**Hand-over after customer visit: plug-in contact for 12 kV breaker trucks**

The customer builds withdrawable 12 kV breakers for indoor switchgear. He needs a tulip contact: the socket on the end of each breaker arm that slides over a fixed pin when the truck is racked in. A three-pole truck takes six. We should plan for 30,000 contacts a year. It is a mid-priced item: he compares prices, but a hot joint costs him more than the contact does.

**Electrical**
- 630 A at 50 Hz, with no more than 65 K rise in 40 °C air
- Fault: 25 kA for 3 s, 63 kA first peak
- Type tests to IEC 62271

**Pin**
- Ø35, silvered, with a 3 mm rounded end
- 15 to 25 mm of its full diameter goes inside our front face
- Up to 5 mm off axis when they meet; the arm then gives way. Up to 0.5 mm remains when racked in, and the contact must still press all round.

**Arm** (distances forward from its Ø45 shoulder)
- Fillet to 3 mm, then a Ø28 silvered neck to 12 mm
- Then a Ø29 collar: 30° cone at the back, 10° lead at the front down to Ø25.5, ending at 23 mm
- The contact must stay on when the truck is drawn out, yet come off with a puller for service.

**Room and weight**
- Ø90 at most in any position, to keep the cubicle's air distances
- 70 mm long at most
- 500 g at most, since it hangs on the arm's end

**Racking**
- The gear can push 600 N per contact at first touch and 150 N while sliding, greased
- 500 rackings, after which the joint must still keep to its temperature limit
- Always racked with the breaker open

**Our side:** the usual shop of a contact maker, with presses, lathes, mills, saws, wire and strip forming, brazing, tumbling and plating. Regular suppliers cover drawn profiles, castings, forgings, powder parts, mouldings, springs and fasteners.

---

## What the pin and the arm ask for

The contact joins two round bars end to end. Its front must open for a Ø35 pin and its rear must grip a Ø28 neck. Both ends need steady pressure while the pin sits up to 0.5 mm off centre.

The load cases are:
- 630 A continuously
- 25 kA for 3 s, with a 63 kA first peak
- the push over the collar, which opens the rear to Ø29
- the first touch of the pin, 5 mm off axis

Heights below are from the contact's rear end. The arm's shoulder stands at 0.5.

## Where the pressure comes from

| Option | Result |
|---|---|
| One slotted copper tube, its tongues acting as springs | With 0.5 mm of lift, a pin 0.5 mm off centre leaves no force on one side. More lift means more stress, and hard copper relaxes at 105 °C. |
| Loose fingers, each with a leaf spring in an outer cage | Works, but needs at least twelve springs and a cage to push against. |
| Loose fingers inside ring-shaped coil springs | Four springs load all the fingers and need no outer cage. **Chosen.** |

Loose fingers bear on the pin at the front and on the neck at the rear, so each one finds its own seat. Two inner rings stop them from falling into the bore.

## Twelve fingers

Each finger is an 8° wedge between radius 22 and 35.5 at the waist. Its least section, beside the inner rear spring seat, is π(33.8² − 22²) × 8/360 = 46 mm². Twelve fingers carry 52.5 A each, or 1.1 A/mm². I set myself a ceiling of 2 A/mm².

Six such fingers would run at 2.3 A/mm². Eighteen, at about 30 g each, would bring the contact to about 610 g. Twelve fits both limits and leaves wide gaps for cooling air.

## The funnel: reach against push

The mouth is Ø48 and the free bore at the noses is Ø34. The ramp angle is squeezed from two sides:
- At 20°, the ramp alone takes 7/tan 20° = 19 mm, so a pin 15 mm deep never reaches the noses.
- At 45°, with friction 0.3 and 36 N a nose (the strongest springs), the upper bound for first touch, with all twelve fingers on the ramp at once, is 12 × 36 × tan 61.7° = 800 N.

At 34° the noses lie 11.5 mm under the mouth, and the same bound is about 530 N. A centred pin needs less, since its rounded end meets the rounded noses at a flatter angle.

Nose and lug are hollow across, at R17 and R13. The larger pin and neck therefore touch each finger at two spots. The lug is also crowned by 0.15 mm along its length, so a rocked finger bears near the lug's middle.

## Springs that stay soft

Each end has two close-wound loops in round seats. A spring is 208 mm long when free and 225.6 mm on the fingers. With 5 N wound in and a rate of 0.98 N/mm, it pulls 5 + 17.6 × 0.98 = 22 N at rest. Racked in, it pulls about 25 N at the front and 28 N at the rear.

A loop presses each of twelve fingers with 2 sin 15° = 0.52 of its pull. Four loops give about 55 N a finger, shared almost equally: 28 N at the nose and 28 N at the lug. I estimate 21 to 36 N over the spring tolerances.

## Rings that hold without standing in the way

The rings are Ø49 outside and Ø39.5 inside, so the pin passes through the front one. Each finger has a notch that rests on the ring's rim, and a heel that runs 3 mm into a blind slot underneath. The slots space the fingers and keep them upright. The notch leaves the ring 0.25 mm of end play, so a finger can rock.

Passing the collar draws the rear heel out by 1.8 mm, which leaves 1.2 mm engaged. A blanked ring wants a web about as wide as its 2.5 mm thickness. Its heels would be only 2 mm deep and would keep 0.2 mm. A pressed powder ring can have a 1.5 mm wall and 1.5 mm over the slots.

Both rings close round one phase, so carbon steel would heat. They are austenitic.

## Materials and processes

| Piece | Count | Material | Process | What it asks of the shape |
|---|---|---|---|---|
| Finger | 12 | Copper ETP, 8 µm silver | Sawn from drawn wedge bar, turned 45 at a time, tumbled, plated | All faces but the flanks are round about the axis |
| Ring | 2, identical | Sintered stainless steel | Pressed with its slots, sintered, tumbled | Slots open at the underside and the rim, no undercuts |
| Garter spring | 4, identical | Non-magnetic stainless spring steel 1.4369 | Wound from flat wire on a spring former, stress relieved | One end wound smaller, to screw into the other |

Blanking the fingers from plate is the obvious rival at 360,000 a year. But the tooth between two spring seats is only 0.8 mm wide, far too thin to punch in 4 mm copper, and the contact faces would need a second operation. Forty-five 8° wedges close to a full ring, so a clamp ring holds them and they turn like one tube. Nose, lug and front notch are cut in one chucking.

Nothing comes from a catalogue. Wedge bar and flat wire are bought to order.

## Putting it together

1. Hold both rings, slots down, in three forks that reach in from outside.
2. Push the twelve fingers in from the side, heels into the slots.
3. Close a band round the waists and draw the forks out.
4. Roll the two inner springs on over a cone whose sleeve covers the outer seat, then the two outer ones. Stagger their joins by 90°.
5. Remove the band, check that every finger lifts and returns, and gauge both bores.

## Check against the brief

The model below still lists the garter springs in 301. It must name 1.4369 before release, or the wrong wire will be bought.

| Target | Verdict |
|---|---|
| Ø90 in any position | Met: 76 at rest, 78 racked in, 79 while passing the collar |
| 70 mm long | Met: 60 |
| 500 g | Met: 430 |
| Pin 15 to 25 mm deep | Met: at 15, its full diameter passes the noses by 3.5; at 25, its tip stays 8.5 clear of the arm |
| 5 mm off axis at entry | Met: on the arm the mouth closes to about Ø46.8, which catches 5.9 |
| 0.5 mm off axis racked in | Met: on the arm alone the noses tip in to radius 16.76, so the slack side is still lifted by 0.24 |
| 600 N at first touch | Met by calculation: 530 as an upper bound |
| 150 N sliding | Met by calculation: 12 × 28 × 0.15 to 0.3 = 50 to 100, and 130 with the strongest springs |
| Stays on the arm, comes off with a puller | Met by calculation: at friction 0.15 the cone holds 12 × 28 × tan 38.5° = 270 N against 50 N of drag. Puller force to be tested. |
| 65 K rise | To be tested. I estimate 11.5 µΩ, so 630² × 11.5 µΩ = 4.6 W, and declare 6 W. |
| 25 kA for 3 s, 63 kA peak | To be tested, like the temperature rise, to IEC 62271 |
| 500 rackings | To be tested |
| Mid price | Not costed |

**Weak spots**
- **First fault peak.** Each finger takes 5.25 kA. At an estimated 55 to 65 µΩ a contact, that is 0.29 to 0.34 V, close to the 0.37 V at which silver melts. The weakest springs, at 21 N, would bring it to 0.33 to 0.39 V. The fingers' parallel currents pull them inward, which helps; how much must be worked out before release, and the springs strengthened if it is too little. Even then, only the type test settles it. The 3 s current itself heats the least section by only about 40 K.
- **Spring join.** The smaller end holds only by its 0.08 mm grip. First samples need a pull test, which also proves the wound-in tension.
- **Spring steel.** Hard-drawn 301 can be slightly magnetic, so the wire is non-magnetic 1.4369. The temperature-rise test must still show that the loops stay cool.
- **Finger cost.** Sawing and turning cost more than blanking. I chose them for the contact faces, but the price stays open until both routes are costed.

design.py (build123d, millimetres) builds the pieces and their assembly, and ends with product, the parts list, where each made piece names the folder of its shop programs. Its other words: bodies: what moves as one, the first standing still; joints: a tree, each at 0 in the pose drawn; holds_by: the pair that keeps a setting, or hand, or load; flexible: thin and springy; stops: copies that meet at the end of a range; order: each copy with the way it comes from, and how far; show: about six seconds of the product at work; bends: pressed aside as the other moves; part_of: the larger machine; yearly: how many are made in a year; spec: the ratings, loads, sizes and flows of such a product; turn: leaves its place by turning; tools: tool points with their payload.

FILE: design.py
"""Tulip contact for a withdrawable 12 kV breaker: 630 A, twelve fingers, rear end down."""
from math import atan, cos, degrees, radians, tan

from build123d import *


# Mates
PIN_D = 35  # fixed contact 35 of a 12 kV breaker truck
ARM_D = 28  # neck of the breaker's contact arm
COLLAR_D = 29  # at the arm's end; the lugs ride up a 10 degree lead and close behind a 30 degree cone

# Finger: radii from the contact's axis, heights from its rear end
FINGERS = 12
WEDGE = 8  # degrees between the flanks, which point at the axis
LENGTH = 60
BACK_R = 35.5
MOUTH_R = 24
NOSE_R = 17  # tulip 35: the fixed contact lifts each nose, 11.5 under the mouth
NOSE_ROUND = 3.5
RAMP, REAR_RAMP = 34, 45  # degrees to the axis, before and behind the nose
WAIST_R = 22
LUG_R = 13  # grips the arm's neck and hooks behind its collar
LUG_BOTTOM, LUG_TOP = 3.8, 12.3
LUG_CROWN = 0.15  # a rocked lug bears near its middle, clear of the corner that hooks
CORNER, SMALL_CORNER = 1, 0.3
SEAT_D = 4.3  # 0.1 of play on the coil, 1.7 deep
SEATS_Z = (7.5, 12.5, 47.5, 52.5)
HEEL_R, HEEL_H = 21.5, 1  # a heel runs 3 deep into a slot under each ring and keeps the finger upright
END_PLAY = 0.25  # of a ring in its notch, so that the finger can rock

# Ring, the same at both ends: austenitic, since it closes round the current
RING_R = 24.5
RING_BORE = 39.5
RING_T = 2.5
RING_EDGE = 0.2  # left by tumbling
FRONT_RING_Z, REAR_RING_Z = 38.2, 0.5
RING_WALL = 1.5  # between bore and slots
SIDE_PLAY = 0.15  # of a heel in its slot, whose walls follow the flanks

# Garter spring: a close-wound extension spring of flat wire, 1.0 N/mm, closed into a loop by a nib.
# Free length 208, against 225.6 on the fingers and 229 to 232 racked in, where each nose and each lug bears with 28 N.
WIRE_W = 1.4  # wound close, it leaves slits of 0.2 round the outside
WIRE_T = 0.6
CUP = 0.04  # flat wire cups as it is coiled; the band is drawn square, over the room that it takes
TURNS = 147
COIL_D = 4.2
INITIAL_TENSION = 5  # N, wound in
NIB_TURNS = 5  # wound smaller and screwed into the other end
NIB_TIGHT = 0.08  # of the nib across the coil's bore; it is drawn just clear
LOOP_R = 35.2  # off the fingers, the loop shrinks until its turns press on each other along the inside
GRIP = 0.7  # the loop is drawn so far into the seats, which lift its turns apart and take the whole pull

PITCH = 360 / FINGERS
FIRST_FINGER = PITCH / 2
APEX_R = NOSE_R + NOSE_ROUND * (1 - cos(radians(REAR_RAMP - RAMP) / 2) / cos(radians(REAR_RAMP + RAMP) / 2))
APEX_Z = LENGTH - (MOUTH_R - APEX_R) / tan(radians(RAMP))
WAIST_Z = APEX_Z - (WAIST_R - APEX_R) / tan(radians(REAR_RAMP))
LUG_Z = (LUG_BOTTOM + LUG_TOP) / 2
FRONT_RING_TOP = FRONT_RING_Z + RING_T
NOTCH_TOP = RING_T + END_PLAY  # above a ring's underside
SEAT_R = LOOP_R + GRIP + (SEAT_D - COIL_D) / 2
COIL_R = (COIL_D - WIRE_T) / 2
NIB_R = COIL_R - WIRE_T
TURN_STEP = 360 / TURNS

# Travel of a finger: over the collar, on the arm alone, and on both arm and pin
NUMBERS = range(1, FINGERS + 1)
LUG_LIFT, NOSE_LIFT = ARM_D / 2 - LUG_R, PIN_D / 2 - NOSE_R
COLLAR_ROCK, ARM_ROCK = (round(degrees(atan((d / 2 - LUG_R) / (FRONT_RING_TOP - LUG_Z))), 2) for d in (COLLAR_D, ARM_D))
PIN_ROCK = round(degrees(atan((LUG_LIFT - NOSE_LIFT) / (APEX_Z - LUG_Z))), 2)
PIN_LIFT = round(LUG_LIFT * (1 - PIN_ROCK / ARM_ROCK), 2)


def ring_seat(z):
    """Down the notch's floor, which rests on the rim of the ring at z, and round the heel."""
    return [(RING_R, z + NOTCH_TOP, 0), (RING_R, z + HEEL_H, 0), (HEEL_R, z + HEEL_H, 0), (HEEL_R, z, 0)]


def finger_outline():
    # (radius, height, rounding), from the lug's rear corner round the back to its front corner
    corners = [(LUG_R + LUG_CROWN, LUG_BOTTOM, CORNER),
               # A pressed slot is too shallow for a ring that floats, so a low step holds the rear one down
               (HEEL_R, LUG_BOTTOM, SMALL_CORNER), (HEEL_R, REAR_RING_Z + NOTCH_TOP, 0),
               *ring_seat(REAR_RING_Z), (RING_R, REAR_RING_Z, 0), (RING_R, 0, SMALL_CORNER),
               (BACK_R, 0, CORNER), (BACK_R, LENGTH, CORNER), (MOUTH_R, LENGTH, CORNER), (APEX_R, APEX_Z, NOSE_ROUND),
               (WAIST_R, WAIST_Z, 0), (WAIST_R, FRONT_RING_Z + NOTCH_TOP, 0),
               *ring_seat(FRONT_RING_Z), (WAIST_R, FRONT_RING_Z, 0),
               (WAIST_R, LUG_TOP, SMALL_CORNER), (LUG_R + LUG_CROWN, LUG_TOP, CORNER)]
    with BuildSketch() as outline:
        with BuildLine():
            sides = Polyline([(r, z) for r, z, _ in corners])
            ThreePointArc(sides @ 1, (LUG_R, LUG_Z), sides @ 0)
        make_face()
        for r, z, rounding in corners:
            if rounding:
                fillet(outline.vertices().sort_by_distance((r, z))[0], rounding)
        with Locations([(SEAT_R, z) for z in SEATS_Z]):
            Circle(SEAT_D / 2, mode=Mode.SUBTRACT)
    return outline.sketch


def make_finger():
    """Curved about the axis: nose and lug are hollow across, and each bears at two spots on the larger pin or arm."""
    with BuildPart() as finger:
        with BuildSketch(Plane.XZ.rotated((0, 0, -WEDGE / 2))):
            add(finger_outline())
        revolve(axis=Axis.Z, revolution_arc=WEDGE)
    return finger.part


def ring_slots():
    side = [(r, r * tan(radians(WEDGE / 2)) + SIDE_PLAY / 2) for r in (RING_R + 1, RING_BORE / 2 + RING_WALL)]
    with BuildSketch() as slots:
        with PolarLocations(0, FINGERS, FIRST_FINGER):
            Polygon(*side, *[(r, -y) for r, y in side[::-1]], align=None)
    return slots.sketch


def make_ring():
    with BuildPart() as ring:
        with BuildSketch():
            Circle(RING_R)
            Circle(RING_BORE / 2, mode=Mode.SUBTRACT)
        extrude(amount=RING_T)
        fillet(ring.edges().filter_by(GeomType.CIRCLE).group_by(SortBy.RADIUS)[0], RING_EDGE)
        extrude(ring_slots(), amount=HEEL_H, mode=Mode.SUBTRACT)  # underneath
    return ring.part


def wire_section(turns):
    """Across the wire, so many turns on from its start, which lies inside the loop. The last half turn tapers to the nib."""
    taper = min(max(2 * (turns - TURNS) + 1, 0), 1)
    radius = COIL_R - taper * (COIL_R - NIB_R + 2 * CUP)
    with BuildSketch(Plane(Rot(Z=turns * TURN_STEP) * Pos(X=LOOP_R) * Rot(Y=turns * 360) * Pos(X=-radius))) as wire:
        Rectangle(WIRE_T + CUP, WIRE_W)
    return wire.sketch.face()


def turn_skin(start):
    sections = [wire_section(start + k / 12) for k in range(13)]
    with BuildPart() as turn:
        loft(sections)
    return turn.faces().filter_by(GeomType.PLANE, reverse=True)


def make_garter_spring():
    """One turn, repeated round the loop; then the nib, which runs on inside the first turns."""
    coil = [Rot(Z=n * TURN_STEP) * face for face in turn_skin(0) for n in range(TURNS - 1)]
    nib = [face for n in range(TURNS - 1, TURNS + NIB_TURNS) for face in turn_skin(n)]
    ends = [wire_section(0), wire_section(TURNS + NIB_TURNS)]
    with BuildPart() as spring:
        add(Solid(Shell(coil + nib + ends)))
    return spring.part


def at_finger(n, *point):
    return list(Vector(point).rotate(Axis.Z, FIRST_FINGER + (n - 1) * PITCH))


def spread(lift, rock):
    """All fingers lift off the front ring, and rock on it with their rear ends outward."""
    return {"move": {f"spread {n}.{how}": value for n in NUMBERS for how, value in (("slide", lift), ("turn", rock))}, "seconds": 0.35}


if __name__ == "__main__":
    ring, finger, spring = make_ring(), make_finger(), make_garter_spring()
    assembly = Compound(children=[
        Location((0, 0, FRONT_RING_Z)) * ring,  # Front ring-1
        Location((0, 0, REAR_RING_Z)) * ring,  # Rear ring-1
        *[place * finger for place in PolarLocations(0, FINGERS, FIRST_FINGER)],  # Finger
        *[Location((0, 0, z), FIRST_FINGER + 3 * k * PITCH) * spring for k, z in enumerate(SEATS_Z)],  # Garter spring
    ])

product = {
    "name": "Tulip contact 630 A",
    "yearly": 30000,
    "part_of": "withdrawable circuit breaker",
    "pieces": {
        "Finger": {"folder": "finger", "material": "copper ETP", "finish": "silver"},
        "Front ring": {"folder": "ring", "material": "sintered stainless steel", "finish": "stainless steel"},
        "Rear ring": {"folder": "ring", "material": "sintered stainless steel", "finish": "stainless steel"},
        "Garter spring": {"folder": "garter_spring", "material": "stainless spring steel 301", "finish": "stainless steel", "flexible": True},
    },
    # The rings are not joined: they float in the fingers' seats, and the springs stretch with the fingers
    "bodies": {"cage": ["Front ring-1", "Rear ring-1"], **{f"finger {n}": [f"Finger-{n}"] for n in NUMBERS}},
    # Arm and pin push the fingers out and end their travel; the springs return them onto the rings.
    # Full lift and full rock never come together: the lugs rise only as far as the collar
    "joints": [{"name": f"spread {n}", "type": "turn-slide", "on": "cage", "moves": f"finger {n}",
                "at": at_finger(n, RING_R, 0, FRONT_RING_TOP), "axis": at_finger(n, 1, 0, 0), "about": at_finger(n, 0, -1, 0),
                "range": {"slide": [0, LUG_LIFT], "turn": [0, COLLAR_ROCK]}, "holds_by": "load"} for n in NUMBERS],
    "stops": [{"joint": f"spread {n}.{how}", "at": 0, "between": [f"Finger-{n}", ring]}
              for n in NUMBERS for how, ring in (("slide", "Front ring-1"), ("turn", "Rear ring-1"))],
    "bends": [[f"Garter spring-{k + 1}", f"Finger-{n}"] for k in range(len(SEATS_Z)) for n in NUMBERS],
    # Three forks hold the rings from outside, between the fingers, until a band round the waist holds all; nothing stands in the bore.
    # The springs are rolled on over a cone whose sleeve covers the outer seat, the inner two first; each nib lies at another finger.
    "order": [{"put": ["Front ring-1", "Rear ring-1"]},
              *[{"put": [f"Finger-{n}"], "from": at_finger(n, 1, 0, 0), "travel": 30} for n in NUMBERS],
              *[{"put": [f"Garter spring-{k}"], "from": [0, 0, way], "travel": 20} for k, way in ((2, -1), (3, 1), (1, -1), (4, 1))]],
    "show": [spread(0, COLLAR_ROCK), spread(PIN_LIFT, PIN_ROCK), spread(0, 0)],
    "spec": {"mates": [["Finger-1", f"tulip {PIN_D}", [0, 0, LENGTH], [0, 0, 1]], ["Finger-1", f"arm neck {ARM_D}", [0, 0, LUG_BOTTOM], [0, 0, -1]]],
             "swap": {"pull": [0, 0, 1], "grip": "Finger-1", "release": "a puller draws the lugs over the arm's collar", "live": False, "tools": True},
             "size": [75, 75, LENGTH], "grams": 430,
             "volts": 12000, "amps": 630, "hz": 50, "ka": 25, "bil_kv": 75, "watts_lost": 6, "cooling": "AN", "ip": 0},
}
